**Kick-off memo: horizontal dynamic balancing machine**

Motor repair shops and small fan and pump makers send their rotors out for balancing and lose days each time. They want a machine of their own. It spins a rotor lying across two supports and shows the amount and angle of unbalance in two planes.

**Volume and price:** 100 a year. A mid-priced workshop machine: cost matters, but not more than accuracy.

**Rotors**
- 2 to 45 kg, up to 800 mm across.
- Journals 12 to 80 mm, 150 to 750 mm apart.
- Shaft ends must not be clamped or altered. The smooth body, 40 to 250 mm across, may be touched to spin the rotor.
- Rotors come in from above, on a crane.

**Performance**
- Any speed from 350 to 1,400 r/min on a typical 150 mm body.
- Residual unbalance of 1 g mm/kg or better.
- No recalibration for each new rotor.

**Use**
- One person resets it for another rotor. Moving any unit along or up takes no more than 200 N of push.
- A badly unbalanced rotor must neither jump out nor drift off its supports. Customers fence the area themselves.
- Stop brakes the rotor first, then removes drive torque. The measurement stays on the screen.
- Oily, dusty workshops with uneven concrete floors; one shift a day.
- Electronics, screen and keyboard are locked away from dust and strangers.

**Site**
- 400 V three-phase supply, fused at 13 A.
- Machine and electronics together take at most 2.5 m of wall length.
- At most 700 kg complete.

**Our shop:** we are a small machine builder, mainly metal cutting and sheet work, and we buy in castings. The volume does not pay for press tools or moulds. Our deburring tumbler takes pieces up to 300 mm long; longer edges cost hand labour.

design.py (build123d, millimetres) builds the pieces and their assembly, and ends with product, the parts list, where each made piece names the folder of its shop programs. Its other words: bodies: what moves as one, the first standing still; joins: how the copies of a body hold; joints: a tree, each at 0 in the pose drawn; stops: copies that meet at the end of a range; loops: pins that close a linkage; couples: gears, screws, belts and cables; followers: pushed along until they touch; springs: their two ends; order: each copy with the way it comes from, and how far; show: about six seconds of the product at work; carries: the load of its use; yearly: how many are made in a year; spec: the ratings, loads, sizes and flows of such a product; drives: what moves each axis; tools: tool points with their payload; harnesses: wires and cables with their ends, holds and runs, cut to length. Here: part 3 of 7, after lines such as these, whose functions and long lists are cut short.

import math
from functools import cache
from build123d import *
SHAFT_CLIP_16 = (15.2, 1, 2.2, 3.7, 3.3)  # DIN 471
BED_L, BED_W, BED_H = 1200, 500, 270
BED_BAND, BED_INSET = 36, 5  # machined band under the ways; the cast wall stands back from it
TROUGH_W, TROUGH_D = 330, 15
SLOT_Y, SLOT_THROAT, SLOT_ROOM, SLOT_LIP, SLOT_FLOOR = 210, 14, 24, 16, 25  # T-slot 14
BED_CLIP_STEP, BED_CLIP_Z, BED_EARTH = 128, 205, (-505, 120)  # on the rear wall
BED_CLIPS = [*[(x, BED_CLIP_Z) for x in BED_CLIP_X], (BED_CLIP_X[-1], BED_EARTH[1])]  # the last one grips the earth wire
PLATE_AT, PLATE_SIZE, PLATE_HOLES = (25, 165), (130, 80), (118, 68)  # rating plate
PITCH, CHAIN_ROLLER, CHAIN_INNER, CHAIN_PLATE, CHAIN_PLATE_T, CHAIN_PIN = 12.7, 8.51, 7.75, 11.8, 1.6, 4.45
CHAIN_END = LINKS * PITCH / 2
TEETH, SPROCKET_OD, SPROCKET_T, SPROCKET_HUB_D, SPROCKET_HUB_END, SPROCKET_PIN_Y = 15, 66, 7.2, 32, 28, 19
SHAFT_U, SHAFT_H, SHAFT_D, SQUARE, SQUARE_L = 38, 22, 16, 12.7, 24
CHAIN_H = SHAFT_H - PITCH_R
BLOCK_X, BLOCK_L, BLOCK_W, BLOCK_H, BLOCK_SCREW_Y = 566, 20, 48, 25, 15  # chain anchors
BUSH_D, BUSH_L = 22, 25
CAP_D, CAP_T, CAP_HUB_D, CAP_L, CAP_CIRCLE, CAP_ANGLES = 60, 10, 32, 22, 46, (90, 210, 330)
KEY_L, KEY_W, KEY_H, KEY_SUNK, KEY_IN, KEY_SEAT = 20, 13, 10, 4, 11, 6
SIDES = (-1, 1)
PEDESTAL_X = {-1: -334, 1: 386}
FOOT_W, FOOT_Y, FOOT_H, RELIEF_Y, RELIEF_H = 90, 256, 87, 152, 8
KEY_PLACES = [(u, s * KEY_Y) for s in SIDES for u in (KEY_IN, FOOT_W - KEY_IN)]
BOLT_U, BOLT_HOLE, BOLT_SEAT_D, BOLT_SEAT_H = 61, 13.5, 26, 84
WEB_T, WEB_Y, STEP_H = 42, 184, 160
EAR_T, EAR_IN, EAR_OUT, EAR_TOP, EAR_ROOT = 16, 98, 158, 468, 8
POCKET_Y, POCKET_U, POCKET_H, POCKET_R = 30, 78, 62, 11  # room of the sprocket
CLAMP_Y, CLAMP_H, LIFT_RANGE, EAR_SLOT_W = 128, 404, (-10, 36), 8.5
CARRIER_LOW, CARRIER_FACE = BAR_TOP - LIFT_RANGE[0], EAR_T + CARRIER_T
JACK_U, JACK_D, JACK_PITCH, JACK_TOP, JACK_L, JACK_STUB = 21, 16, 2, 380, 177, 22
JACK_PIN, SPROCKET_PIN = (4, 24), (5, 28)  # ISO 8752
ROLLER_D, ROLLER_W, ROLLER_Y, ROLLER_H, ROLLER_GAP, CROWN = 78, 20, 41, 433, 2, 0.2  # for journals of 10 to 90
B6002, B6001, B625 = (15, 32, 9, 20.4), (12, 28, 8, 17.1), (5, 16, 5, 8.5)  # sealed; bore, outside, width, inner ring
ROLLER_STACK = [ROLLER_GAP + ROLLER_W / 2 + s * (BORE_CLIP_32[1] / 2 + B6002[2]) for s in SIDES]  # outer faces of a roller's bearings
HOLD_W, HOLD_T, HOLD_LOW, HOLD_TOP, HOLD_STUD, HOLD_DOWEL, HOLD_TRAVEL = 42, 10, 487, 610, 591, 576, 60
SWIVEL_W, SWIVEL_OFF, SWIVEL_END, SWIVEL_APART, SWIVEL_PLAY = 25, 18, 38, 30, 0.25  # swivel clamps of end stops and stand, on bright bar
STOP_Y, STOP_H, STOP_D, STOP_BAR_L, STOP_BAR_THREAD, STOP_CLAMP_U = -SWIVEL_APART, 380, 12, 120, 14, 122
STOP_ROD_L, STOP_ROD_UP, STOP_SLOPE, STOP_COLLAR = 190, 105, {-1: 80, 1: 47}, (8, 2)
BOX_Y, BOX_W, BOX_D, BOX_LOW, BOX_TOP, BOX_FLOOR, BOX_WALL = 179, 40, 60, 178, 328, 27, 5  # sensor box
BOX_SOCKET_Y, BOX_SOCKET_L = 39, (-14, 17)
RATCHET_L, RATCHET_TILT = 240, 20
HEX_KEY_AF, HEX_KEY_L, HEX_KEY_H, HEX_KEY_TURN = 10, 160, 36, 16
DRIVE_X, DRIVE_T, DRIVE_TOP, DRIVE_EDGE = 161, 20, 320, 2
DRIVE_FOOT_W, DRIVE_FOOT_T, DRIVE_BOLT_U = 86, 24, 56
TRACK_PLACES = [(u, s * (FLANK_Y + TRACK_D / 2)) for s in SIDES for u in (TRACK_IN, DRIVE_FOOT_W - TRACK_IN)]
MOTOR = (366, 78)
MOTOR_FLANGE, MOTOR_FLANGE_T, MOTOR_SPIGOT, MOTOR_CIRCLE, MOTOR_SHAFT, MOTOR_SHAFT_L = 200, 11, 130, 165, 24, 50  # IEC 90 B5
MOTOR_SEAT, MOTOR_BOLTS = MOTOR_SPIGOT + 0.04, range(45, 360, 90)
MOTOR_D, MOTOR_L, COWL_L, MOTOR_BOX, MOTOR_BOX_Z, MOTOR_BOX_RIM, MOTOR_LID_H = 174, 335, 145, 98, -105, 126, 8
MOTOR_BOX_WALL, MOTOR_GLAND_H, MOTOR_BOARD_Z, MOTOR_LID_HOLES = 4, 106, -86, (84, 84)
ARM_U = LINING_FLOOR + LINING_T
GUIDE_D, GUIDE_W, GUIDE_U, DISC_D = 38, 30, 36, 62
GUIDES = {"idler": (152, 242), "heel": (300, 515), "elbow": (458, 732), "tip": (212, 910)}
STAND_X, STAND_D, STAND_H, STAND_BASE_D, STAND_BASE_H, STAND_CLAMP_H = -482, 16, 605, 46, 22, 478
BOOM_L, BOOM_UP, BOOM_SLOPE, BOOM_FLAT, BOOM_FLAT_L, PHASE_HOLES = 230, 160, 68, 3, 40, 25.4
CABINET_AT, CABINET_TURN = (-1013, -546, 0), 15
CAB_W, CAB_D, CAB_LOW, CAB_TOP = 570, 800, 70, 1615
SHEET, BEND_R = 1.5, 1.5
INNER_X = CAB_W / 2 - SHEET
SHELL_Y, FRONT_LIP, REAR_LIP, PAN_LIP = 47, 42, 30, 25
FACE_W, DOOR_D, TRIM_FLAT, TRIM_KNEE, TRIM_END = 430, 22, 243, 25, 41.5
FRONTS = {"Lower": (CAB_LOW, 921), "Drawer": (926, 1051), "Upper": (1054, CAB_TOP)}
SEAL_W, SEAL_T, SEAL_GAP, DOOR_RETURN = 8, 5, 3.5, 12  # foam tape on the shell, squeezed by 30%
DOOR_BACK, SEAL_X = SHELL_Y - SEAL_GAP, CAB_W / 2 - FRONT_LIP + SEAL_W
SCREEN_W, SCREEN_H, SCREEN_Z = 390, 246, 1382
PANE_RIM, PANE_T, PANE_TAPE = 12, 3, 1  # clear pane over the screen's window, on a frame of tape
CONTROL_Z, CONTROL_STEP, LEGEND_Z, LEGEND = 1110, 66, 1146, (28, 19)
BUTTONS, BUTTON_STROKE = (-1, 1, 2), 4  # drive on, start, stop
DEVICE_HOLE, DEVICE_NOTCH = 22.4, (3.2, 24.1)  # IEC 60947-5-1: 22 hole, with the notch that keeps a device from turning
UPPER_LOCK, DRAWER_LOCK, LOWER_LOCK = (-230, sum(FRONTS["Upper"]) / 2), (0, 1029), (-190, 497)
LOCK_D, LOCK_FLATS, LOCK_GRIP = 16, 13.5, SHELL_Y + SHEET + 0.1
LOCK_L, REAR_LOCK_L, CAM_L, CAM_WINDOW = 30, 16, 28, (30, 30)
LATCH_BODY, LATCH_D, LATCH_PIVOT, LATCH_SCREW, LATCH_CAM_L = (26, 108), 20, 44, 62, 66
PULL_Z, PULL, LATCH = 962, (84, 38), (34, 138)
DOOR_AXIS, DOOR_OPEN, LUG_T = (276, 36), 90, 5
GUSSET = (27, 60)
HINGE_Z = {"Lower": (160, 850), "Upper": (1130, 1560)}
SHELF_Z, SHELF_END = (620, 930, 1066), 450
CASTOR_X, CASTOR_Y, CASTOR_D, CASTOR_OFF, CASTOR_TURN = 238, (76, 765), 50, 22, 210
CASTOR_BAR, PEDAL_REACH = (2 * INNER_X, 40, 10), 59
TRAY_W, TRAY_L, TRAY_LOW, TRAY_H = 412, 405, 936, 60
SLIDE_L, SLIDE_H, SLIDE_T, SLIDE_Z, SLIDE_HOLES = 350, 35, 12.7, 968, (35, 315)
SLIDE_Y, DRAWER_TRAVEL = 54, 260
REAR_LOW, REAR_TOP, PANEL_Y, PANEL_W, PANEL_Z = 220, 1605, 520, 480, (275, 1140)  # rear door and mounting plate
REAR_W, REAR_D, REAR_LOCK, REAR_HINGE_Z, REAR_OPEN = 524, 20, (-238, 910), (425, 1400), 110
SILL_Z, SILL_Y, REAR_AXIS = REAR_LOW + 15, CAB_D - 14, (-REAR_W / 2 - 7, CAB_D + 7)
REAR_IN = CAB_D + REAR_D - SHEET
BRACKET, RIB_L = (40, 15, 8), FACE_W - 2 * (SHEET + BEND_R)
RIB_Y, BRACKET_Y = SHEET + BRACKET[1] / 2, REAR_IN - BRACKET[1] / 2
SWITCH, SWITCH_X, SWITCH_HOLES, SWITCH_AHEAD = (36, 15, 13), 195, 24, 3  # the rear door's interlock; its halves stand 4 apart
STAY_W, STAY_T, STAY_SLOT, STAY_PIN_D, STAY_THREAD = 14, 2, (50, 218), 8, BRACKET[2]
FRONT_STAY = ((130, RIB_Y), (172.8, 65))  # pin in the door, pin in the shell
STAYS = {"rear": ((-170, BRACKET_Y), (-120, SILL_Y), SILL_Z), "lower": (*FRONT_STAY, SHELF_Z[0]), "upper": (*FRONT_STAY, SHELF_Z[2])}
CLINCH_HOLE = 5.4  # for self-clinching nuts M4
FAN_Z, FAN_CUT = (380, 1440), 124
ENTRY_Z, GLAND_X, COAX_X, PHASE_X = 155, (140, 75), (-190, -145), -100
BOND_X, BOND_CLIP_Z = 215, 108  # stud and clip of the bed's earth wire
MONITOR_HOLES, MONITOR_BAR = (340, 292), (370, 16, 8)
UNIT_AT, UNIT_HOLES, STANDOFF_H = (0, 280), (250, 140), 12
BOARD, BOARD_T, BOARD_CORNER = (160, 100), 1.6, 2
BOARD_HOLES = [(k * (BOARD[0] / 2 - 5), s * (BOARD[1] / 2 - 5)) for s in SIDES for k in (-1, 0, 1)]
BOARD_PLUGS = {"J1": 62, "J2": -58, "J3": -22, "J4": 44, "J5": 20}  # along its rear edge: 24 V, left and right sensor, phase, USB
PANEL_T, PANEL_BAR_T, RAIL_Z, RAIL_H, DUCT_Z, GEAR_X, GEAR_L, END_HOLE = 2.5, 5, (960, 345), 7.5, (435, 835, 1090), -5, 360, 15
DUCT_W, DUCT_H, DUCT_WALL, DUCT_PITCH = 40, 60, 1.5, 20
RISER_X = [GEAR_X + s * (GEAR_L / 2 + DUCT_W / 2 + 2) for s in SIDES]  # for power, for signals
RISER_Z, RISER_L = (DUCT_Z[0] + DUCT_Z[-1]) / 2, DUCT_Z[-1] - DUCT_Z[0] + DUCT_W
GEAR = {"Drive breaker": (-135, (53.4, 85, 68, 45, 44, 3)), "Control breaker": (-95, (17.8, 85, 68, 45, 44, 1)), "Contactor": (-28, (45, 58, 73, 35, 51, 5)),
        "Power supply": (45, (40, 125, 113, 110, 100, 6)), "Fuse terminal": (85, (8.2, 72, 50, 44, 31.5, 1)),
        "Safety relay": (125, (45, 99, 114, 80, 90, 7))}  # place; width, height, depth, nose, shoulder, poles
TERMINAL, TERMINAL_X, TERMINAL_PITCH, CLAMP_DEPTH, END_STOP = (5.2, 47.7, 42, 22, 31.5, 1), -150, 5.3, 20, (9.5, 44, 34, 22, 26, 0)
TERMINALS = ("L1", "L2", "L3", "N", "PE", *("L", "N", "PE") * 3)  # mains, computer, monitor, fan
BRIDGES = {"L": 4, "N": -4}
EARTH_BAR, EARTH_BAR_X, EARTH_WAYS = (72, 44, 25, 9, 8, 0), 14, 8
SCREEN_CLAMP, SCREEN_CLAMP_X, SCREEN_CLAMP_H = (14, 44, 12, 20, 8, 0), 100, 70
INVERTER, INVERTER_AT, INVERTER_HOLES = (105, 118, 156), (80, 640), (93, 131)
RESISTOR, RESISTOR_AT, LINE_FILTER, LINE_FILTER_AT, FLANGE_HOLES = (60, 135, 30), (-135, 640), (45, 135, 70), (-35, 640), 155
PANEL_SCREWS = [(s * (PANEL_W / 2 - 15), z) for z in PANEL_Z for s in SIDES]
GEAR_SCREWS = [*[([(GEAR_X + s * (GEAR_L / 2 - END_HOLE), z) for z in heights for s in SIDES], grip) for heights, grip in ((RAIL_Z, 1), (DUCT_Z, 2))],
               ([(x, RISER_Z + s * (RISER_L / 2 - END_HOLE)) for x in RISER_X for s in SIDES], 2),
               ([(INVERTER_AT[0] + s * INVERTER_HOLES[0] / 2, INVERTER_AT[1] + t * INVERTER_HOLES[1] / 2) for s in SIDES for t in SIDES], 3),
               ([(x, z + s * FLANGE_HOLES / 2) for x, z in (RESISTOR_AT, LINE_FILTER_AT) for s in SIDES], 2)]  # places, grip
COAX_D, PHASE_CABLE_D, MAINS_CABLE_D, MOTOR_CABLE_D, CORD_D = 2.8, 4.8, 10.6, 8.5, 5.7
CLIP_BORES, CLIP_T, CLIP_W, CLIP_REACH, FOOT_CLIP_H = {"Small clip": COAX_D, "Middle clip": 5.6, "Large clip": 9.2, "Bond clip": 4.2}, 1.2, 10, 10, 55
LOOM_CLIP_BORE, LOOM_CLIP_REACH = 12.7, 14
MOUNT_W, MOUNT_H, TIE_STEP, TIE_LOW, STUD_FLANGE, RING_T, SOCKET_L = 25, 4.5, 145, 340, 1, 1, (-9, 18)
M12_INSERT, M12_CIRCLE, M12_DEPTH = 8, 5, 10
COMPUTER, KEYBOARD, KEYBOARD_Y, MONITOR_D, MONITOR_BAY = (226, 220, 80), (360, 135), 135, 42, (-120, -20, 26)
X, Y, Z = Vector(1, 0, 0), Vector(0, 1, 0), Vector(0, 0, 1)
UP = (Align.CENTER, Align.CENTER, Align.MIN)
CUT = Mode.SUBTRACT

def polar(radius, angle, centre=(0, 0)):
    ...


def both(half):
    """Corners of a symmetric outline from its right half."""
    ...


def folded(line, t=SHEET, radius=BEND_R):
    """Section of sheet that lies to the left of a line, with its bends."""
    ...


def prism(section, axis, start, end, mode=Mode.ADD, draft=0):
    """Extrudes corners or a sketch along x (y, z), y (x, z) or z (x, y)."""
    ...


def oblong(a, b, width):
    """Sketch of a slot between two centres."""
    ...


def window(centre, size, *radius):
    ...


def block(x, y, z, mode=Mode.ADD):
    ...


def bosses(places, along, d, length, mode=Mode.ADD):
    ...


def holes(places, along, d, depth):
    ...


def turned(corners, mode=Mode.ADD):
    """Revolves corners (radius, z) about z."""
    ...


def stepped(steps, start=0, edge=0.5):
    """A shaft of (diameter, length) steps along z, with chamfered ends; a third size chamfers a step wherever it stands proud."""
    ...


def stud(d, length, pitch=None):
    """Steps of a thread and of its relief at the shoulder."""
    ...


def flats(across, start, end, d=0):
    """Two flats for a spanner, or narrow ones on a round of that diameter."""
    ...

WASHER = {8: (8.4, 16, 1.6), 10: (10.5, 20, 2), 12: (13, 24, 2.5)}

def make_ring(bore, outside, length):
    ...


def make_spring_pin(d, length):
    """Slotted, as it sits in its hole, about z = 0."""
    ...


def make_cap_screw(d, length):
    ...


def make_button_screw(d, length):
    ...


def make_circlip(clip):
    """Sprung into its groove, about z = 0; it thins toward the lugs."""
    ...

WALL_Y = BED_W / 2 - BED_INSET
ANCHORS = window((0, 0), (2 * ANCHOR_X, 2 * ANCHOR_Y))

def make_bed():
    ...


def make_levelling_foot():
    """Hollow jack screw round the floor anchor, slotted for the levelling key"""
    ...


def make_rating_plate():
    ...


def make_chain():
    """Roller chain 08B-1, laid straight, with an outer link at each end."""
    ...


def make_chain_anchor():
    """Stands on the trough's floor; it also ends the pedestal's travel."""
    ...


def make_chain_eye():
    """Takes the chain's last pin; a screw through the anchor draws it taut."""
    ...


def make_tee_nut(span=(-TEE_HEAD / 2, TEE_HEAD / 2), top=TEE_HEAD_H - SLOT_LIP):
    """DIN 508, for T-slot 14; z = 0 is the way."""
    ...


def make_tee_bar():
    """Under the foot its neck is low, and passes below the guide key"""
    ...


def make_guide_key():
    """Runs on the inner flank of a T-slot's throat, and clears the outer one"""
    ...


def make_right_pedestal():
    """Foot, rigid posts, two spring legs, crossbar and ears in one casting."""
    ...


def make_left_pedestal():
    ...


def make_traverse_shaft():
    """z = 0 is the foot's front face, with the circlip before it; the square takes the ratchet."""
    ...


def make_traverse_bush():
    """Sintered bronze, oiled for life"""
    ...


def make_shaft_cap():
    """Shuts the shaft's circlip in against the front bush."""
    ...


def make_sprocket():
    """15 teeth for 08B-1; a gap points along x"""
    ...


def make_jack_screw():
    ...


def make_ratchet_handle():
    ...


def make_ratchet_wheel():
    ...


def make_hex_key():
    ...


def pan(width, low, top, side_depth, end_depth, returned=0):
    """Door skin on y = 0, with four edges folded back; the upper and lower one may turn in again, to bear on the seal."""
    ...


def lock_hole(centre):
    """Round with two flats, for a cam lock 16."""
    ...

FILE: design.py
def make_upper_door():
    with BuildPart() as door:
        pan(FACE_W, *FRONTS["Upper"], DOOR_D, DOOR_BACK, DOOR_RETURN)
        prism(window((0, SCREEN_Z), (SCREEN_W, SCREEN_H), 1), "y", 0, SHEET, CUT)
        for x in (k * CONTROL_STEP for k in (-2, *BUTTONS)):
            holes([(x, 0, CONTROL_Z)], Y, DEVICE_HOLE, SHEET)
            block([x + s * DEVICE_NOTCH[0] / 2 for s in SIDES], (0, SHEET), (CONTROL_Z, CONTROL_Z + DEVICE_NOTCH[1] - DEVICE_HOLE / 2), CUT)
        holes([(0, 0, CONTROL_Z)], Y, 7.3, SHEET)
    return door.part

def make_drawer_front():
    with BuildPart() as front:
        pan(FACE_W, *FRONTS["Drawer"], DOOR_D, DOOR_BACK)
        prism(window((0, PULL_Z), (PULL[0] - 8, PULL[1] - 8)), "y", 0, SHEET, CUT)
        lock_hole(DRAWER_LOCK)
    return front.part


def make_lower_door():
    with BuildPart() as door:
        pan(FACE_W, *FRONTS["Lower"], DOOR_D, DOOR_BACK, DOOR_RETURN)
        prism(window(LOWER_LOCK, (LATCH_BODY[0] + 0.4, LATCH_BODY[1] + 0.4)), "y", 0, SHEET, CUT)
        holes([(LOWER_LOCK[0], 0, LOWER_LOCK[1] + s * LATCH_SCREW) for s in SIDES], Y, 4.5, SHEET)
    return door.part


def make_rear_door():
    """Drawn as seen from behind"""
    with BuildPart() as door:
        pan(REAR_W, REAR_LOW, REAR_TOP, REAR_D - SEAL_GAP, REAR_D - SEAL_GAP)
        for z in FAN_Z:
            prism(window((0, z), (FAN_CUT, FAN_CUT)), "y", 0, SHEET, CUT)
        lock_hole(REAR_LOCK)
    return door.part


@cache
def make_door_bracket():
    """Welded into doors and shell; it takes a stay's pin, the interlock's magnet or a clip of the power loom"""
    with BuildPart() as bracket:
        Box(*BRACKET, align=(Align.CENTER, Align.CENTER, Align.MAX))
        holes([(0, 0, 0)], -Z, 6, BRACKET[2])
        holes([(s * SWITCH_HOLES / 2, 0, 0) for s in SIDES], -Z, 4, BRACKET[2])
    return bracket.part


@cache
def make_door_rib():
    """Welded across a front door, it takes the stay's pull"""
    with BuildPart() as rib:
        Box(RIB_L, *BRACKET[1:], align=UP)
        holes([(FRONT_STAY[0][0], 0, 0)], Z, 6, BRACKET[2])
    return rib.part


@cache
def make_door_stay():
    """The end of its slot stops a door before the hinges bind or the leads are taut"""
    with BuildPart() as stay:
        prism(oblong((0, 0), (STAY_SLOT[1] + STAY_T, 0), STAY_W), "z", 0, STAY_T)
        holes([(0, 0, 0)], Z, STAY_PIN_D + 0.3, STAY_T)
        prism(oblong(*[(x, 0) for x in STAY_SLOT], STAY_PIN_D + 0.3), "z", 0, STAY_T, CUT)
    return stay.part


@cache
def make_stay_pin():
    """Shoulder screw"""
    neck = STAY_T + 0.5
    with BuildPart() as pin:
        stepped([*stud(6, STAY_THREAD), (STAY_PIN_D, neck), (STAY_W, 4)], -STAY_THREAD, 0.7)
        flats(12, neck + 1, neck + 4)
    return pin.part


@cache
def make_interlock():
    """Either half of a coded magnetic switch; its sensing face is at +y."""
    length, depth, height = SWITCH
    with BuildPart() as case:
        prism(window((0, SWITCH_AHEAD), (length, depth), 2), "z", 0, height)
        holes([(s * SWITCH_HOLES / 2, 0, 0) for s in SIDES], Z, 4.3, height)
    return case.part


def trim(front):
    """Right corner trim, whose inner leg turns out to bear on the seal; z = 0 is at half height."""
    half = (FRONTS[front][1] - FRONTS[front][0]) / 2
    prism(folded([(SEAL_X, DOOR_BACK), (FACE_W / 2, DOOR_BACK), (FACE_W / 2, 0), (TRIM_FLAT, 0), (CAB_W / 2, TRIM_KNEE), (CAB_W / 2, TRIM_END)]), "z", -half, half)


@cache
def make_trim(front):
    with BuildPart() as strip:
        trim(front)
    return strip.part


def make_lock_trim():
    """The window in its return passes the cam, and a socket for the lock's nut"""
    with BuildPart() as strip:
        trim("Upper")
        lock_hole((-UPPER_LOCK[0], 0))
        prism(window((-UPPER_LOCK[0], 0), CAM_WINDOW), "y", DOOR_BACK - 2 * (SHEET + BEND_R), DOOR_BACK, CUT)
    return strip.part


def inside_trim(x):
    """A point on the inner face of the trim's bevel."""
    slope = TRIM_KNEE / (CAB_W / 2 - TRIM_FLAT)
    return x, (x - TRIM_FLAT) * slope + SHEET * math.hypot(1, slope)


@cache
def make_trim_cap():
    with BuildPart() as cap:
        x = FACE_W / 2 + SHEET
        prism([(x, SHEET, 2), (TRIM_FLAT - 0.5, SHEET), (*inside_trim(INNER_X), 2), (INNER_X, TRIM_END), (x, TRIM_END, 2)], "z", -SHEET / 2, SHEET / 2)
    return cap.part


@cache
def make_door_lug():
    """Welded into the right trim, with the hinge pin"""
    with BuildPart() as lug:
        x = DOOR_AXIS[0] - 7
        prism([inside_trim(x), (*inside_trim(INNER_X), 2), (INNER_X, TRIM_END + 1), (x, TRIM_END + 1, 5)], "z", 0, LUG_T)
        holes([DOOR_AXIS], Z, 6, LUG_T)
    return lug.part


@cache
def make_frame_lug():
    """Its crank clears the trim of the open door"""
    x, y = DOOR_AXIS
    crank = x - (TRIM_END - y) - 2
    with BuildPart() as lug:
        prism([(x - 24, y - 6.5, 5), (x + 6.5, y - 6.5, 6), (x + 6.5, y + 6.5, 6), (crank, y + 6.5), (crank, SHELL_Y), (x - 24, SHELL_Y)], "z", -LUG_T, 0)
        holes([DOOR_AXIS], -Z, 6.3, LUG_T)
    return lug.part


@cache
def make_hinge_gusset():
    """Welded into a side panel's corner behind each hinge, so that the lip bears the thrust of a door on its stay"""
    lip, side = GUSSET
    with BuildPart() as gusset:
        prism([(4, 0), (lip, 0), (lip, 6, 3), (6, side, 3), (0, side), (0, 4)], "z", 0, LUG_T)
    return gusset.part


@cache
def make_bullet_hinge(upper):
    """Half of a weld-on hinge 12 x 60; its welding edge points along x."""
    with BuildPart() as half:
        if upper:
            stepped([(12, 30)], edge=2)
        else:
            stepped([(12, 30), (7, 18)], -30, 2)
        block((4, 7), (-2, 2), (2, 28) if upper else (-28, -2))
        if upper:
            holes([(0, 0, 0)], Z, 7.2, 20)
    return half.part


def make_tray():
    """Keyboard tray"""
    x = TRAY_W / 2
    with BuildPart() as tray:
        prism(folded([(-x, TRAY_H), (-x, 0), (x, 0), (x, TRAY_H)]), "y", SHEET, TRAY_L - 4)
        prism(folded([(TRAY_L - 20, 0), (TRAY_L, 0), (TRAY_L, TRAY_H / 2)]), "x", 4 - x, x - 4)
        holes([(-x, SLIDE_Y + y, SLIDE_Z - TRAY_LOW) for y in SLIDE_HOLES], X, 4.5, TRAY_W)
    return tray.part


@cache
def make_slide_bracket():
    """x = 0 takes the slide, y = 0 is its middle"""
    with BuildPart() as bracket:
        prism(folded([(0, 60), (0, 0), (30, 0)]), "y", -SLIDE_L / 2, SLIDE_L / 2)
        holes([(0, y - SLIDE_L / 2, SLIDE_Z - SHELF_Z[1]) for y in SLIDE_HOLES], X, 4.5, SHEET)
    return bracket.part


@cache
def make_slide_rail():
    """Cabinet half of a ball slide: its back on x = 0, its front end at y = 0."""
    with BuildPart() as rail:
        block((0, SLIDE_T - 1), (0, SLIDE_L), (-SLIDE_H / 2, SLIDE_H / 2))
        block((5, 10), (0, SLIDE_L - 2), (-15, 15), CUT)
        block((5, SLIDE_T), (0, SLIDE_L - 2), (-11, 11), CUT)
        block((5, 7), (0, SLIDE_L - 12 - DRAWER_TRAVEL), (-3, 3))  # pull-out stop
        holes([(0, y, 0) for y in SLIDE_HOLES], X, 4, 7)
    return rail.part


@cache
def make_slide_runner():
    with BuildPart() as runner:
        block((5.1, 9.9), (0, SLIDE_L - 2), (-14.9, 14.9))
        block((5.1, SLIDE_T), (0, SLIDE_L - 2), (-10.5, 10.5))
        block((5, 7.2), (0, SLIDE_L - 12), (-3.5, 3.5), CUT)
        holes([(0, y, 0) for y in SLIDE_HOLES], X, 4, SLIDE_T)
    return runner.part


@cache
def make_castor_fork():
    axle = CASTOR_D / 2 - CAB_LOW
    with BuildPart() as fork:
        stepped([(36, 8), (10, 15)], -8, 1)
        for y in (-13, 11):
            prism([(-12, -7), (12, -7), (CASTOR_OFF + 11, axle - 8, 7), (CASTOR_OFF - 8, axle - 8, 7)], "y", y, y + 2)
        bosses([(CASTOR_OFF, -15, axle)], Y, 6, 30)
    return fork.part


@cache
def make_brake_fork():
    """The rear castors have a pedal"""
    plain = make_castor_fork()
    with BuildPart() as fork:
        add(plain)
        prism(folded([(8, -18), (36, -18), (42, -22.5), (PEDAL_REACH, -22.5)], 2.5), "y", -11, 11)
    return fork.part


@cache
def make_castor_wheel():
    r = CASTOR_D / 2
    with BuildPart() as wheel:
        turned([(z, x, *rest) for x, z, *rest in both([(10.8, 3.1), (10.8, 7), (4.5, 7), (4.5, r - 7), (9, r - 7), (9, r, 3.5)])])
    return wheel.part


@cache
def make_lock_barrel(length):
    with BuildPart() as barrel:
        stepped([(LOCK_D, length), (20, 4)], -length, 1)
        for s in SIDES:
            block((-10, 10), (s * LOCK_FLATS / 2, s * 10), (-length, 0), CUT)
        Hole(5.55)
    return barrel.part


@cache
def make_lock_cam(length, grip, reach):
    """Cranked tongue on the plug's square; its tip bears at the depth grip, and its bevels draw the door onto the seal."""
    root = length + 0.2
    corners = [(-7, root), (9, root), (9, grip), (reach, grip), (reach, grip + 2), (7, grip + 2), (7, root + 2), (-7, root + 2)]
    with BuildPart() as cam:
        prism([(x, -depth) for x, depth in corners], "y", -7, 7)
        for s in SIDES:
            prism([(s * 2, -grip), (s * 7, -grip), (s * 7, -grip - 1.8)], "x", 10, reach, CUT)
        prism(window((0, 0), (7, 7)), "z", -grip, 0, CUT)
    return cam.part


def lock_spindle(d, length, top):
    bosses([(0, 0, top)], -Z, d, top + length + 0.2)
    prism(window((0, 0), (7, 7)), "z", -length - 3, 0)


@cache
def make_lock_plug(length):
    with BuildPart() as plug:
        lock_spindle(11, length, 4)
        block((-1, 1), (-4, 4), (-10, 4), CUT)
    return plug.part


def make_latch_housing():
    with BuildPart() as housing:
        prism(window((0, 0), LATCH, 3), "z", 0, 6)
        prism(window((0, 0), LATCH_BODY), "z", -LATCH_D, 0)
        holes([(0, LATCH_PIVOT, 6)], -Z, 12.1, LATCH_D + 6)
        holes([(0, s * LATCH_SCREW, 0) for s in SIDES], Z, 4, 5.2)
        holes([(0, -LATCH_PIVOT - 6, 6)], -Z, 20, 4)
    return housing.part


def make_latch_handle():
    with BuildPart() as handle:
        prism([(-10, 10, 9), (-10, -72, 2), (10, -72, 2), (10, 10, 9)], "z", 6.1, 11)
        lock_spindle(12, LATCH_D, 7)
    return handle.part


def make_drawer_pull():
    w, h = PULL[0] - 8.4, PULL[1] - 8.4
    with BuildPart() as pull:
        prism(window((0, 0), PULL, 2), "z", 0, 2)
        prism(both([(w / 2, 0), (w / 2, -SHEET), (w / 2 + 0.7, -SHEET), (w / 2, -7), (w / 2, -18)]), "y", -h / 2, h / 2)
        prism(window((0, -3), (w - 6, h - 10), 2), "z", -16, 2, CUT)
        prism(window((0, 0), (w - 3, h - 3)), "z", -16.5, -1, CUT)
    return pull.part


@cache
def make_monitor_bar():
    """Welded behind the upper door, above and below the window"""
    with BuildPart() as bar:
        Box(*MONITOR_BAR, align=UP)
        holes([(s * MONITOR_HOLES[0] / 2, 0) for s in SIDES], Z, 4, MONITOR_BAR[2])
    return bar.part


def make_monitor():
    """Open-frame monitor; its glass lies on z = 0."""
    with BuildPart() as monitor:
        prism(window((0, 0), (SCREEN_W + 24, SCREEN_H + 26), 3), "z", -16, 0)
        prism(window((0, 0), (300, 200), 6), "z", -MONITOR_D, -16)
        block(MONITOR_BAY[:2], (-45, 45), (-MONITOR_D - MONITOR_BAY[2], -MONITOR_D))  # bay of the sockets
        prism(window((0, 0), (MONITOR_BAR[0], MONITOR_HOLES[1] + MONITOR_BAR[1]), 3), "z", -MONITOR_BAR[2] - 2, -MONITOR_BAR[2])
        holes(window((0, 0), MONITOR_HOLES), -Z, 4.5, MONITOR_BAR[2] + 2)
    return monitor.part


def make_screen_pane():
    """Its frame of foam tape, from z = 0, seals it to the upper door's face all round the window"""
    with BuildPart() as pane:
        prism(window((0, 0), (SCREEN_W + 2 * PANE_RIM, SCREEN_H + 2 * PANE_RIM), 4), "z", 0, PANE_TAPE + PANE_T)
        prism(window((0, 0), (SCREEN_W, SCREEN_H)), "z", 0, PANE_TAPE, CUT)
    return pane.part


def device_lug():
    """Lies in the notch of a 22 hole, and takes the switching torque"""
    half = DEVICE_NOTCH[0] / 2 - 0.1
    block((-half, half), (10, DEVICE_NOTCH[1] - DEVICE_HOLE / 2 - 0.15), (0.1 - SHEET, 0))


def make_isolator_plate():
    with BuildPart() as plate:
        prism(window((0, 0), (64, 64), 5), "z", 0, 10)
        stepped([(22, 14), (58, 17)], -14)
        device_lug()
        Hole(4.05)
    return plate.part


def make_isolator_knob():
    with BuildPart() as knob:
        stepped([(8, 28), (58, 14)], -10.9, 2)
        prism(both([(27, 29), (25, 46, 6)]), "x", -7, 7)
        holes([polar(20, a) + (20,) for a in (0, 40, 180)], Z, 7, 12)  # for padlocks
    return knob.part


@cache
def make_contact_block(size, depth):
    """Screws on a 22 mm barrel from behind the panel."""
    with BuildPart() as contacts:
        bosses([(0, 0, -SHEET)], -Z, 29, 14)
        prism(window((0, 0), size, 2), "z", -depth, -15)
        holes([(0, 0, 0)], -Z, 22, 15)
        holes([(*p, -depth) for p in window((0, 0), (size[0] - 12, size[1] - 12))], Z, 6.6, 4)
    return contacts.part


@cache
def make_button_bezel():
    with BuildPart() as bezel:
        stepped([(22, 14), (29.5, 11)], -14, 1.5)
        device_lug()
        holes([(0, 0, 5 - BUTTON_STROKE)], Z, 22.7, 11)
    return bezel.part


def make_potentiometer():
    with BuildPart() as pot:
        stepped([(17, 10), (7, 7)], -10 - SHEET)
        holes([(0, 0, -8)], Z, 5.1, 14)
    return pot.part


def make_speed_knob():
    with BuildPart() as knob:
        stepped([(5, 14), (22, 4), (18, 18)], -8, 1)
    return knob.part


@cache
def make_legend_plate(size=LEGEND):
    with BuildPart() as plate:
        prism(window((0, 0), size, 1), "z", 0, 0.5)
    return plate.part


# ---- Equipment inside
def make_keyboard():
    with BuildPart() as keyboard:
        prism(window((0, 0), KEYBOARD, 6), "z", 0, 16)
        with Locations((-38, 0, 16)):
            with GridLocations(19, 19, 14, 6):
                Box(16, 16, 5, align=UP)
        with Locations((135, -35, 16)):
            with GridLocations(28, 1, 2, 1):
                Box(25, 20, 3, align=UP)
        with Locations((135, 15, 15)):
            Sphere(12.5)  # trackball
    return keyboard.part


def make_computer():
    with BuildPart() as computer:
        Box(UNIT_HOLES[0] + 16, UNIT_HOLES[1] + 40, 2, align=UP)
        Box(*COMPUTER, align=UP)
        with Locations((0, 0, COMPUTER[2])):
            with GridLocations(10, 1, 20, 1):
                Box(6, COMPUTER[1], 24, mode=CUT)
        holes(window((0, 0), UNIT_HOLES), Z, 4.5, 2)
    return computer.part


def make_measuring_board():
    with BuildPart() as board:
        prism(window((0, 0), BOARD, BOARD_CORNER), "z", 0, BOARD_T)
        holes(BOARD_HOLES, Z, 3.2, BOARD_T)
    return board.part


def make_board_screen():
    x = UNIT_HOLES[0] / 2
    with BuildPart() as screen:
        prism(folded([(-x - 10, 0), (14 - x, 0), (14 - x, 50), (x - 14, 50), (x - 14, 0), (x + 10, 0)]), "y", -UNIT_HOLES[1] / 2 - 12, UNIT_HOLES[1] / 2 + 12)
        holes(window((0, 0), UNIT_HOLES), Z, 4.5, SHEET)
    return screen.part


def make_mounting_plate():
    """Seen from the rear door; y is the height above the floor."""
    with BuildPart() as plate:
        prism(window((0, sum(PANEL_Z) / 2), (PANEL_W, PANEL_Z[1] - PANEL_Z[0] + 30), 4), "z", -PANEL_T, 0)
        holes(PANEL_SCREWS, -Z, 6, PANEL_T)
        holes([p for places, _ in GEAR_SCREWS for p in places], -Z, CLINCH_HOLE, PANEL_T)
    return plate.part


@cache
def make_din_rail():
    """Top-hat rail 35 x 7.5."""
    with BuildPart() as rail:
        prism(both([(13.5, 0), (13.5, RAIL_H - 1), (17.5, RAIL_H - 1), (17.5, RAIL_H), (12.5, RAIL_H), (12.5, 1)]), "x", -GEAR_L / 2, GEAR_L / 2)
        holes([(s * (GEAR_L / 2 - END_HOLE), 0, 0) for s in SIDES], Z, 4.5, 1)
    return rail.part


@cache
def make_duct(length, branches=()):
    """Its fingers are broken out where other ducts branch off."""
    half = DUCT_W / 2
    with BuildPart() as duct:
        prism(both([(half, 0), (half, DUCT_H - 4), (half - 0.6, DUCT_H - 2), (half, DUCT_H - 2), (half, DUCT_H), (half - DUCT_WALL, DUCT_H), (half - DUCT_WALL, 2)]), "x", -length / 2, length / 2)
        with Locations((0, 0, 12)):
            with GridLocations(DUCT_PITCH, 1, int(length / DUCT_PITCH), 1):
                Box(DUCT_PITCH / 2, DUCT_W, DUCT_H, align=UP, mode=CUT)
        for x in branches:
            block((x - half, x + half), (-half, 0), (2, DUCT_H), CUT)
        holes([(s * (length / 2 - END_HOLE), 0, 0) for s in SIDES], Z, 4.5, 2)
    return duct.part


@cache
def make_duct_lid(length):
    half = DUCT_W / 2
    with BuildPart() as lid:
        prism(both([(half, 0), (half, -2), (half - 0.5, -2), (half + 0.1, -4), (half + 1.2, -4), (half + 1.2, DUCT_WALL)]), "x", -length / 2, length / 2)
    return lid.part


@cache
def make_rail_device(width, height, depth, nose, shoulder, poles):
    """Snaps on a 35 mm rail whose face is z = 0; each pole has a wire entry and a screw at both ends."""
    with BuildPart() as device:
        prism(both([(17.6, 0), (17.6, -1.1), (17, -1.1), (17.6, -5.5), (height / 2, -5.5), (height / 2, shoulder), (nose / 2, shoulder), (nose / 2, depth)]), "x", -width / 2, width / 2)
        for s in SIDES * bool(poles):
            across = [(k - (poles - 1) / 2) * width / poles for k in range(poles)]
            holes([(x, s * height / 2, CLAMP_DEPTH) for x in across], -s * Y, 3.8, 10)
            holes([(x, s * (height / 2 - 4), shoulder) for x in across], -Z, 3.8, 4)
    return device.part


def make_breaker(name):
    """Its handle stands up: switched on."""
    size = GEAR[name][1]
    case, half, top = make_rail_device(*size), size[0] / 2 - 2, size[2]
    with BuildPart() as breaker:
        add(case)
        prism([(-12, top), (2, top), (9, top + 7, 1), (5, top + 10, 1)], "x", -half, half)
    return breaker.part


def make_earth_bar():
    """Brass bar on a snap-on foot; a screw clamps the wire in each cross hole."""
    length, _, top, width, *_ = EARTH_BAR
    foot = make_rail_device(*EARTH_BAR)
    with BuildPart() as bar:
        add(foot)
        ways = [p.position for p in GridLocations(length / EARTH_WAYS, 1, EARTH_WAYS, 1)]
        holes([p + (0, width / 2, CLAMP_DEPTH) for p in ways], -Y, 5, width)
        bosses([p + Z * top for p in ways], Z, 6, 3)
        block((-length / 2, length / 2), (-0.5, 0.5), (top + 1.5, top + 3), CUT)
    return bar.part


def make_screen_clamp():
    """Steel saddle on a rail foot; its screw presses the bared screen of the motor cable all round."""
    foot, half, top = make_rail_device(*SCREEN_CLAMP), SCREEN_CLAMP[0] / 2, SCREEN_CLAMP_H + MOTOR_CABLE_D
    with BuildPart() as clamp:
        add(foot)
        block((-half, half), (-1.5, 1.5), (0, top))
        block((-half, half), (-9, 9), (SCREEN_CLAMP_H - MOTOR_CABLE_D, top))
        bosses([(0, 0, top)], Z, 12, 10)
        holes([(0, -9, SCREEN_CLAMP_H)], Y, MOTOR_CABLE_D, 18)
    return clamp.part


@cache
def make_terminal():
    case = make_rail_device(*TERMINAL)
    with BuildPart() as terminal:
        add(case)
        holes([(0, y, TERMINAL[2]) for y in BRIDGES.values()], -Z, 2.5, 14)
    return terminal.part


def make_bridge(net):
    """Plug-in comb; the teeth over terminals of other nets are broken off."""
    teeth = [k * TERMINAL_PITCH for k, other in enumerate(TERMINALS) if other == net]
    with BuildPart() as bridge:
        block((teeth[0] - 2, teeth[-1] + 2), (-1.6, 1.6), (0, 4))
        bosses([(x, 0, 0) for x in teeth], -Z, 2.54, 12)
    return bridge.part


def make_inverter():
    with BuildPart() as inverter:
        Box(INVERTER[0], INVERTER_HOLES[1] + 12, 3, align=UP)
        Box(*INVERTER, align=UP)
        block((-35, 35), (-12, 50), (INVERTER[2], INVERTER[2] + 2))  # keypad
        block((-27, 27), (24, 44), (INVERTER[2] + 1, INVERTER[2] + 2), CUT)
        with Locations((0, 6, INVERTER[2] + 2)):
            with GridLocations(18, 14, 3, 2):
                Box(13, 9, 2)
        with Locations((0, 0, 5)):
            with GridLocations(13, 1, 7, 1):
                Box(7.5, INVERTER[1], 46, align=UP, mode=CUT)
        holes(window((0, 0), INVERTER_HOLES), Z, 5, 3)
    return inverter.part


def make_flanged_case(size):
    """Brake resistor or line filter."""
    with BuildPart() as case:
        Box(40, FLANGE_HOLES + 14, 2, align=UP)
        prism(both([(size[0] / 2, 0), (size[0] / 2, size[2], 3)]), "y", -size[1] / 2, size[1] / 2)
        holes([(0, s * FLANGE_HOLES / 2, 0) for s in SIDES], Z, 5, 2)
    return case.part


@cache
def make_filter(depth):
    """Louvred filter that snaps into the door; the deep one has the fan."""
    x = FAN_CUT / 2 - 0.2
    with BuildPart() as grille:
        Box(148.5, 148.5, 16, align=UP)
        chamfer(grille.edges().group_by(Axis.Z)[-1], 6)
        prism(both([(x, 0), (x, -SHEET), (x + 0.7, -SHEET), (x, -8), (x, -depth)]), "y", -x, x)
        holes([(0, 0, 4)], -Z, 115, depth + 4)
        bosses([(0, 0, 4)], -Z, 46, depth)
        with Locations((0, 0, 16)):
            with GridLocations(1, 12, 1, 8):
                Box(105, 6, 24, mode=CUT)
    return grille.part


@cache
def make_coax_socket():
    """BNC; its flange lies behind the panel, on z = 0."""
    back, mouth = SOCKET_L
    with BuildPart() as socket:
        stepped([(10, -back - 2.5), (15, 2.5), (12, 7), (9.6, mouth - 7)], back)
        holes([(0, 0, mouth)], -Z, 8.1, 8)
        bosses([(0, 0, mouth)], -Z, 5.1, 8)  # insert
        holes([(0, 0, mouth)], -Z, 1.2, 6)
    return socket.part


def make_phase_socket():
    """M12 female, A-coded, to IEC 61076-2-101; its flange lies behind the panel, on z = 0."""
    back, mouth = SOCKET_L
    with BuildPart() as socket:
        stepped([(14, -back - 2.5), (19, 2.5), (16, mouth)], back)
        holes([(0, 0, mouth)], -Z, 12, M12_DEPTH)
        bosses([(0, 0, mouth)], -Z, M12_INSERT, M12_DEPTH)
        block((-0.8, 0.8), (M12_INSERT / 2 - 1.2, M12_INSERT / 2), (mouth - M12_DEPTH, mouth), CUT)  # groove for the plug's key
        holes([(*polar(M12_CIRCLE / 2, a), mouth) for a in range(45, 360, 90)], -Z, 1.1, M12_DEPTH - 1)
    return socket.part


@cache
def make_clip(bore, reach=CLIP_REACH):
    """P-clip, shut; the cable runs along x over the origin."""
    with BuildPart() as clip:
        bosses([(-CLIP_W / 2, 0, bore / 2 + CLIP_T)], X, bore + 2 * CLIP_T, CLIP_W)
        block((-CLIP_W / 2, CLIP_W / 2), (0, reach + CLIP_W / 2), (0, 2 * CLIP_T))
        holes([(-CLIP_W / 2, 0, bore / 2 + CLIP_T)], X, bore, CLIP_W)
        holes([(0, reach, 0)], Z, 4.3, 2 * CLIP_T)
    return clip.part


@cache
def make_tie_mount():
    with BuildPart() as mount:
        prism(window((0, 0), (MOUNT_W, MOUNT_W), 1.5), "z", 0, 1.5)
        Box(10, 6, MOUNT_H, align=UP)
        block((-2.5, 2.5), (-3, 3), (1.5, MOUNT_H - 1.2), CUT)
    return mount.part


@cache
def make_earth_stud():
    with BuildPart() as earth:
        stepped([(7.5, STUD_FLANGE, 0), (6, 15)])
    return earth.part


# ================================================================ Places
def at(point, axis=Z, x=None):
    return Plane(point, x_dir=x, z_dir=axis).location


def ped(s, u=0, y=0, h=0):
    """A point of the left (-1) or right (1) pedestal."""
    return Vector(PEDESTAL_X[s] + s * u, y, BED_H + h)


def outward(s):
    return at(ped(s), Z, s * X)


def drv(u=0, y=0, h=0):
    return Vector(DRIVE_X + u, y, BED_H + h)


def mesh(s):
    """The way from a sprocket's axis to the gap that holds the nearest chain roller."""
    angle = (PITCH / 2 - PEDESTAL_X[s] % PITCH) / PITCH * 2 * math.pi / TEETH
    return Vector(math.sin(angle), 0, -math.cos(angle))


def slope(angle):
    return Vector(math.cos(math.radians(angle)), 0, math.sin(math.radians(angle)))


CAB = Pos(CABINET_AT) * Rot(0, 0, CABINET_TURN)
REAR = CAB * Pos(0, CAB_D + REAR_D, 0) * Rot(0, 0, 180)
PANEL = CAB * at((0, PANEL_Y, 0), Y, -X)
RIGHT, BACK = CAB.x_axis.direction, CAB.y_axis.direction


def cab(x, y, z):
    return (CAB * Pos(x, y, z)).position


def panel(x, z, depth):
    return (PANEL * Pos(x, z, depth)).position


def face(x, z, way=X, door=CAB):
    """A place on a door's outer face."""
    return door * at((x, 0, z), -Y, way)


def sided(s, z):
    """A piece of the cabinet's right side, or the same turned over for the left."""
    return CAB * at((0, 0, z), s * Z, s * X)


LEVER_WAY = Vector(0, *polar(1, -60))
SLOT_BOLTS = [ped(-1, BOLT_U, SLOT_Y), ped(1, BOLT_U, SLOT_Y), *[drv(DRIVE_BOLT_U, t * SLOT_Y) for t in SIDES], Vector(STAND_X, SLOT_Y, BED_H)]
FOOT_BOLTS = [Pos(ped(s, BOLT_U, t * SLOT_Y, BOLT_SEAT_H)) * Rot(0, 0, HEX_KEY_TURN) for s in SIDES for t in SIDES]
KEYS = [Pos(ped(s, *p, KEY_SUNK - KEY_H)) for s in SIDES for p in KEY_PLACES]
TRACKS = [Pos(drv(*p)) for p in TRACK_PLACES]
CAPS = [at(ped(s, SHAFT_U, -FOOT_Y, SHAFT_H), -Y, X) for s in SIDES]
ROLLERS = [at(ped(s, EAR_T, t * ROLLER_Y, ROLLER_H), -s * X) for s in SIDES for t in SIDES]
ROLLER_BEARINGS = [p * Pos(0, 0, z) for p in ROLLERS for z in (ROLLER_STACK[0], ROLLER_STACK[1] - B6002[2])]
ROLLER_MIDDLES = [p * Pos(0, 0, ROLLER_GAP + ROLLER_W / 2) for p in ROLLERS]
ROLLER_COVERS = [p * Pos(0, 0, ROLLER_GAP + ROLLER_W) for p in ROLLERS]
CARRIER_LEVERS = [at(ped(s, CARRIER_FACE, t * CLAMP_Y, CLAMP_H), s * X, LEVER_WAY) for s in SIDES for t in SIDES]
HOLD_LEVERS = [at(ped(s, EAR_T + HOLD_T, 0, HOLD_STUD), s * X, LEVER_WAY) for s in SIDES]
JACKS = [Pos(ped(s, JACK_U, 0, JACK_TOP - JACK_L)) for s in SIDES]
STOP_CLAMPS = [outward(s) * at((STOP_CLAMP_U, STOP_Y, STOP_H + SWIVEL_OFF), Y, X) for s in SIDES]
STOP_RODS = [outward(s) * at((STOP_CLAMP_U, 0, STOP_H + SWIVEL_OFF), slope(180 - STOP_SLOPE[s])) * Pos(0, 0, STOP_ROD_UP) for s in SIDES]
BOX_SOCKETS = [ped(s, WEB_T / 2, BOX_Y + BOX_SOCKET_Y, BOX_LOW) for s in SIDES]
RATCHET = ped(-1, SHAFT_U, -FOOT_Y - CAP_L - 4, SHAFT_H)
PULLEYS = {name: at(drv(GUIDE_U, *p), X, -Y) for name, p in GUIDES.items()}
PULLEY_BEARINGS = [p * Pos(0, 0, z) for p in PULLEYS.values() for z in (0, GUIDE_W - B6001[2])]
MOTOR_AT = at(drv(0, *MOTOR), X, -Z)

MOTOR_WASHERS = [at(drv(-MOTOR_FLANGE_T, *polar(MOTOR_CIRCLE / 2, a, MOTOR)), -X) for a in MOTOR_BOLTS]
MOTOR_GLAND = MOTOR_AT * at((0, MOTOR_GLAND_H, MOTOR_BOX_Z - MOTOR_BOX / 2), -Z)
AXLE_NUTS = [at(drv(0, *GUIDES["idler"]), -X), at(drv(ARM_U, *GUIDES["elbow"]), -X)]
STAND = Pos(SLOT_BOLTS[-1])
STAND_CLAMP = STAND * at((SWIVEL_OFF, 0, STAND_CLAMP_H), Y, -Z)
BOOM = STAND * at((SWIVEL_OFF, SWIVEL_APART, STAND_CLAMP_H), slope(BOOM_SLOPE), slope(BOOM_SLOPE - 90)) * Pos(0, 0, BOOM_UP)
PHASE_SENSOR = BOOM * at((0, BOOM_FLAT, -BOOM_FLAT_L / 2), Y, X)
SWIVELS = [*STOP_CLAMPS, STAND_CLAMP]
CUPS = [at(p.position, p.z_axis.direction, rod.z_axis.direction) for p, rod in zip(SWIVELS, [*STOP_RODS, BOOM])]
CASTORS = [CAB * Pos(s * CASTOR_X, y, CAB_LOW) * Rot(0, 0, CASTOR_TURN) for y in CASTOR_Y for s in SIDES]
CASTOR_AXLE = at((CASTOR_OFF, 0, CASTOR_D / 2 - CAB_LOW), Y)
HINGES = [CAB * Pos(0, 0, z) for door in HINGE_Z.values() for z in door]
REAR_HINGES = [CAB * at((*REAR_AXIS, z), Z, -X) for z in REAR_HINGE_Z]
GUSSETS = [*[p * at((INNER_X, SHELL_Y + SHEET, 0), -Z, -X) for p in HINGES], *[CAB * at((-INNER_X, CAB_D - SHEET, z - 12), -Z, X) for z in REAR_HINGE_Z]]
STAY_PINS = {door: [CAB * Pos(*p, z + BRACKET[2]) for p in pins] for door, (*pins, z) in STAYS.items()}
STAY_BARS = {door: at(a.position + Z * 0.2, Z, b.position - a.position) for door, (a, b) in STAY_PINS.items()}
INTERLOCK = [CAB * at((SWITCH_X, y, SILL_Z), Z, -s * X) for s, y in zip(SIDES, (SILL_Y, BRACKET_Y))]
LOCKS = [face(*UPPER_LOCK, -X), face(*DRAWER_LOCK), face(*REAR_LOCK, -X, REAR)]
LATCH_AT = face(*LOWER_LOCK)
SLIDES = [CAB * at((s * (TRAY_W / 2 + SLIDE_T), SLIDE_Y, SLIDE_Z), -s * Z, -s * X) for s in SIDES]
CONTROLS = {k: face(k * CONTROL_STEP, CONTROL_Z) for k in range(-2, 3)}
UNIT_SCREWS = [(CAB * Pos(*p, z), flange) for z, flange in ((SHELF_Z[0], 2), (SHELF_Z[2], SHEET)) for p in window(UNIT_AT, UNIT_HOLES)]
STANDOFFS = [CAB * Pos(*UNIT_AT, SHELF_Z[2]) * Pos(p) for p in BOARD_HOLES]
GEAR_RAIL, TERMINAL_RAIL = (PANEL * Pos(0, z, RAIL_H) for z in RAIL_Z)
TERMINAL_ROW = [(TERMINAL_RAIL * Pos(TERMINAL_X + k * TERMINAL_PITCH, 0), net) for k, net in enumerate(TERMINALS)]
DUCTS, RISERS = [PANEL * Pos(GEAR_X, z) for z in DUCT_Z], [PANEL * Pos(x, RISER_Z) * Rot(0, 0, -90 * s) for s, x in zip(SIDES, RISER_X)]
GLANDS = [CAB * at((x, CAB_D, ENTRY_Z), Y) for x in GLAND_X]
SOCKETS = [CAB * at((x, CAB_D - SHEET, ENTRY_Z), Y) for x in (*COAX_X, PHASE_X)]
CLIPS = list(zip(("Small clip",) * 3 + ("Middle clip",) * 4 + ("Large clip",) + ("Bond clip",) * 2,
                 [*[at(ped(s, WEB_T / 2, FOOT_Y, FOOT_CLIP_H), Y, s * Z) for s in SIDES], *[at((x, WALL_Y, z), Y, X) for x, z in BED_CLIPS],
                  CAB * at((BOND_X, CAB_D, BOND_CLIP_Z), Y, -Z)]))
BED_STUD = at((BED_EARTH[0], WALL_Y, BED_EARTH[1]), Y)
CHASE_Y = (SHELF_END + PANEL_Y - 10) / 2  # cables rise between the shelves and the mounting plate
LOOM_Z, POWER_LOOM_Z, DOOR_CLIP_Z = 1195, 1295, 1225  # signals and power cross the upper door's hinge apart
LOOM_BRACKETS = [*[CAB * at((INNER_X - BRACKET[2], y, POWER_LOOM_Z), -X, Z) for y in (400, 260)], *[CAB * at((x, SHEET + BRACKET[0] / 2, DOOR_CLIP_Z), Z, Y) for x in (90, -58)]]
LOOM_SCREWS = [p * Pos(SWITCH_HOLES / 2, 0) for p in LOOM_BRACKETS]
LOOM_CLIPS = [p * Rot(0, 0, turn) * Pos(0, -LOOM_CLIP_REACH) for p, turn in zip(LOOM_SCREWS, (-90, -90, 90, 90))]
STUDS = {name: (host, CAB * at(point, normal)) for name, host, point, normal in (
    ("shell", "Side panel-2", (INNER_X, 620, 370), -X), ("left wall", "Side panel-1", (-INNER_X, 560, 450), X), ("outside", "Gland plate-1", (BOND_X, CAB_D, ENTRY_Z), Y),
    ("upper door", "Upper door-1", (-190, SHEET, LOOM_Z), Y), ("rear door", "Rear door-1", (-95, REAR_IN, 470), -Y), ("plate", "Mounting plate-1", (75, PANEL_Y, 536), Y),
    ("lower door", "Lower door-1", (160, SHEET, 370), Y), ("computer shelf", "Shelf-1", (200, 150, SHELF_Z[0] - SHEET), -Z),
    ("tray", "Tray-1", (-150, 360, TRAY_LOW + SHEET), Z), ("board shelf", "Shelf-3", (-230, 230, SHELF_Z[2] - SHEET), -Z))}
TIES = {name: (host, CAB * at(point, normal, along)) for name, host, point, normal, along in (
    *[(f"right {k + 1}", "Side panel-2", (INNER_X, CHASE_Y, TIE_LOW + k * TIE_STEP), -X, Z) for k in range(7)],
    *[(f"left {k + 1}", "Side panel-1", (-INNER_X, CHASE_Y, TIE_LOW + k * TIE_STEP), X, Z) for k in range(5)],
    *[(f"loom {k}", "Side panel-2", (INNER_X, y, LOOM_Z), -X, Y) for k, y in enumerate((400, 260), 1)],
    *[(f"bar {k}", "Panel bar-2", (x, PANEL_Y - PANEL_T - PANEL_BAR_T, PANEL_Z[1]), -Y, X) for k, x in enumerate((-75, 65, 205), 1)],
    *[(f"sill {k}", "Gland plate-1", (x, CAB_D - SHEET, SILL_Z - 30), -Y, X) for k, x in enumerate((110, -30, -170), 1)],
    ("sill 4", "Side panel-1", (-INNER_X, 725, SILL_Z - 30), X, Y), ("riser foot", "Mounting plate-1", (-RISER_X[1], PANEL_Y, RAIL_Z[1]), Y, Z),
    ("screen hinge", "Side panel-2", (INNER_X, 260, SCREEN_Z - 12), -X, Y), ("fan hinge", "Side panel-1", (-INNER_X, 640, FAN_Z[0]), X, Y),
    ("fan wall", "Side panel-1", (-INNER_X, 565, 320), X, Z),
    ("signals", "Shelf-3", (-5, 430, SHELF_Z[2]), Z, Y), ("board supply", "Shelf-3", (BOARD_PLUGS["J1"], 430, SHELF_Z[2]), Z, Y),
    ("over the drawer", "Shelf-3", (-40, 260, SHELF_Z[2] - SHEET), -Z, X),
    *[(name, f"Shelf-{k}", (x, SHELF_END, SHELF_Z[k - 1] - 14), Y, Z) for name, k, x in (("USB 1", 3, BOARD_PLUGS["J5"]), ("USB 2", 2, BOARD_PLUGS["J5"]), ("keyboard USB", 2, -80))],
    *[(f"door {k}", "Upper door-1", (x * CONTROL_STEP, SHEET, LOOM_Z), Y, X) for k, x in enumerate((1.5, 0.5, -0.5), 1)],
    ("monitor", "Monitor-1", (120, SHEET + MONITOR_D, SCREEN_Z), Y, X), ("tray 1", "Tray-1", (160, 280, TRAY_LOW + SHEET), Z, Y), ("tray 2", "Tray-1", (120, 370, TRAY_LOW + SHEET), Z, X),
    ("rear door", "Rear door-1", (-160, REAR_IN, FAN_Z[0]), -Y, X),
    *[(f"plate {k}", "Mounting plate-1", (x, PANEL_Y, PANEL_Z[0]), Y, X) for k, x in enumerate((-20, -20 - TIE_STEP), 1)])}

if __name__ == "__main__":
    assembly = Compound(children=[
        Pos() * make_bed(),  # Bed-1
        *[Pos(p) * make_levelling_foot() for p in ANCHORS],  # Levelling foot
        at((PLATE_AT[0], BED_INSET - BED_W / 2, PLATE_AT[1]), -Y, X) * make_rating_plate(),  # Rating plate-1
        *[at((x, BED_INSET - BED_W / 2 - 1, z), -Y) * make_button_screw(3, 6) for x, z in window(PLATE_AT, PLATE_HOLES)],  # Rating plate screw
        Pos(0, 0, BED_H + CHAIN_H) * make_chain(),  # Chain-1
        *[Pos(s * (BLOCK_X + BLOCK_L / 2), 0, BED_H - TROUGH_D) * make_chain_anchor() for s in SIDES],  # Chain anchor
        *[Pos(s * (BLOCK_X + BLOCK_L / 2), t * BLOCK_SCREW_Y, BED_H - TROUGH_D + BLOCK_H - 7) * make_cap_screw(6, 30) for s in SIDES for t in SIDES],  # Anchor screw
        *[at((s * CHAIN_END, 0, BED_H + CHAIN_H), s * X, Z) * make_chain_eye() for s in SIDES],  # Chain eye
        *[at((s * (BLOCK_X + BLOCK_L), 0, BED_H + CHAIN_H), s * X, Y) * make_cap_screw(6, 35) for s in SIDES],  # Tension screw
        *[at(ped(s, BOLT_U, -SLOT_Y), Z, s * X) * make_tee_bar() for s in SIDES],  # Tee bar
        *[Pos(p) * make_tee_nut() for p in SLOT_BOLTS],  # Tee nut
        *[p * make_guide_key() for p in KEYS],  # Guide key
        *[p * at((0, 0, KEY_SEAT), -Z) * make_cap_screw(5, 12) for p in KEYS],  # Key screw

        Pos(ped(-1)) * make_left_pedestal(),  # Left pedestal-1
        Pos(ped(1)) * make_right_pedestal(),  # Right pedestal-1
        *[p * make_ring(*WASHER[12]) for p in FOOT_BOLTS],  # Foot washer
        *[p * Pos(0, 0, WASHER[12][2]) * make_cap_screw(12, 110) for p in FOOT_BOLTS],  # Foot bolt
        *[at(ped(s, SHAFT_U, y, SHAFT_H), Y) * make_traverse_bush() for s in SIDES for y in (-FOOT_Y, -POCKET_Y - BUSH_L)],  # Traverse bush
        *[at(ped(s, SHAFT_U, -FOOT_Y, SHAFT_H), Y, mesh(s)) * make_traverse_shaft() for s in SIDES],  # Traverse shaft
        *[at(ped(s, SHAFT_U, 0, SHAFT_H), Y, mesh(s)) * make_sprocket() for s in SIDES],  # Sprocket
        *[at(ped(s, SHAFT_U, SPROCKET_PIN_Y, SHAFT_H), mesh(s), Y) * make_spring_pin(*SPROCKET_PIN) for s in SIDES],  # Sprocket pin
        *[p * Pos(0, 0, SHAFT_CLIP_16[1] / 2 + 0.05) * make_circlip(SHAFT_CLIP_16) for p in CAPS],  # Shaft circlip
        *[p * make_shaft_cap() for p in CAPS],  # Shaft cap
        *[p * Pos(*polar(CAP_CIRCLE / 2, a), CAP_T - 5) * make_cap_screw(5, 16) for p in CAPS for a in CAP_ANGLES],  # Cap screw
        at(RATCHET, -Y, mesh(-1)) * make_ratchet_wheel(),  # Ratchet wheel-1
        at(RATCHET, -Y, slope(180 - RATCHET_TILT)) * make_ratchet_handle(),  # Ratchet handle-1
        FOOT_BOLTS[2] * Pos(0, 0, WASHER[12][2] + 5.4) * make_hex_key(),  # Hex key-1

        *[p * make_jack_screw() for p in JACKS],  # Jack screw
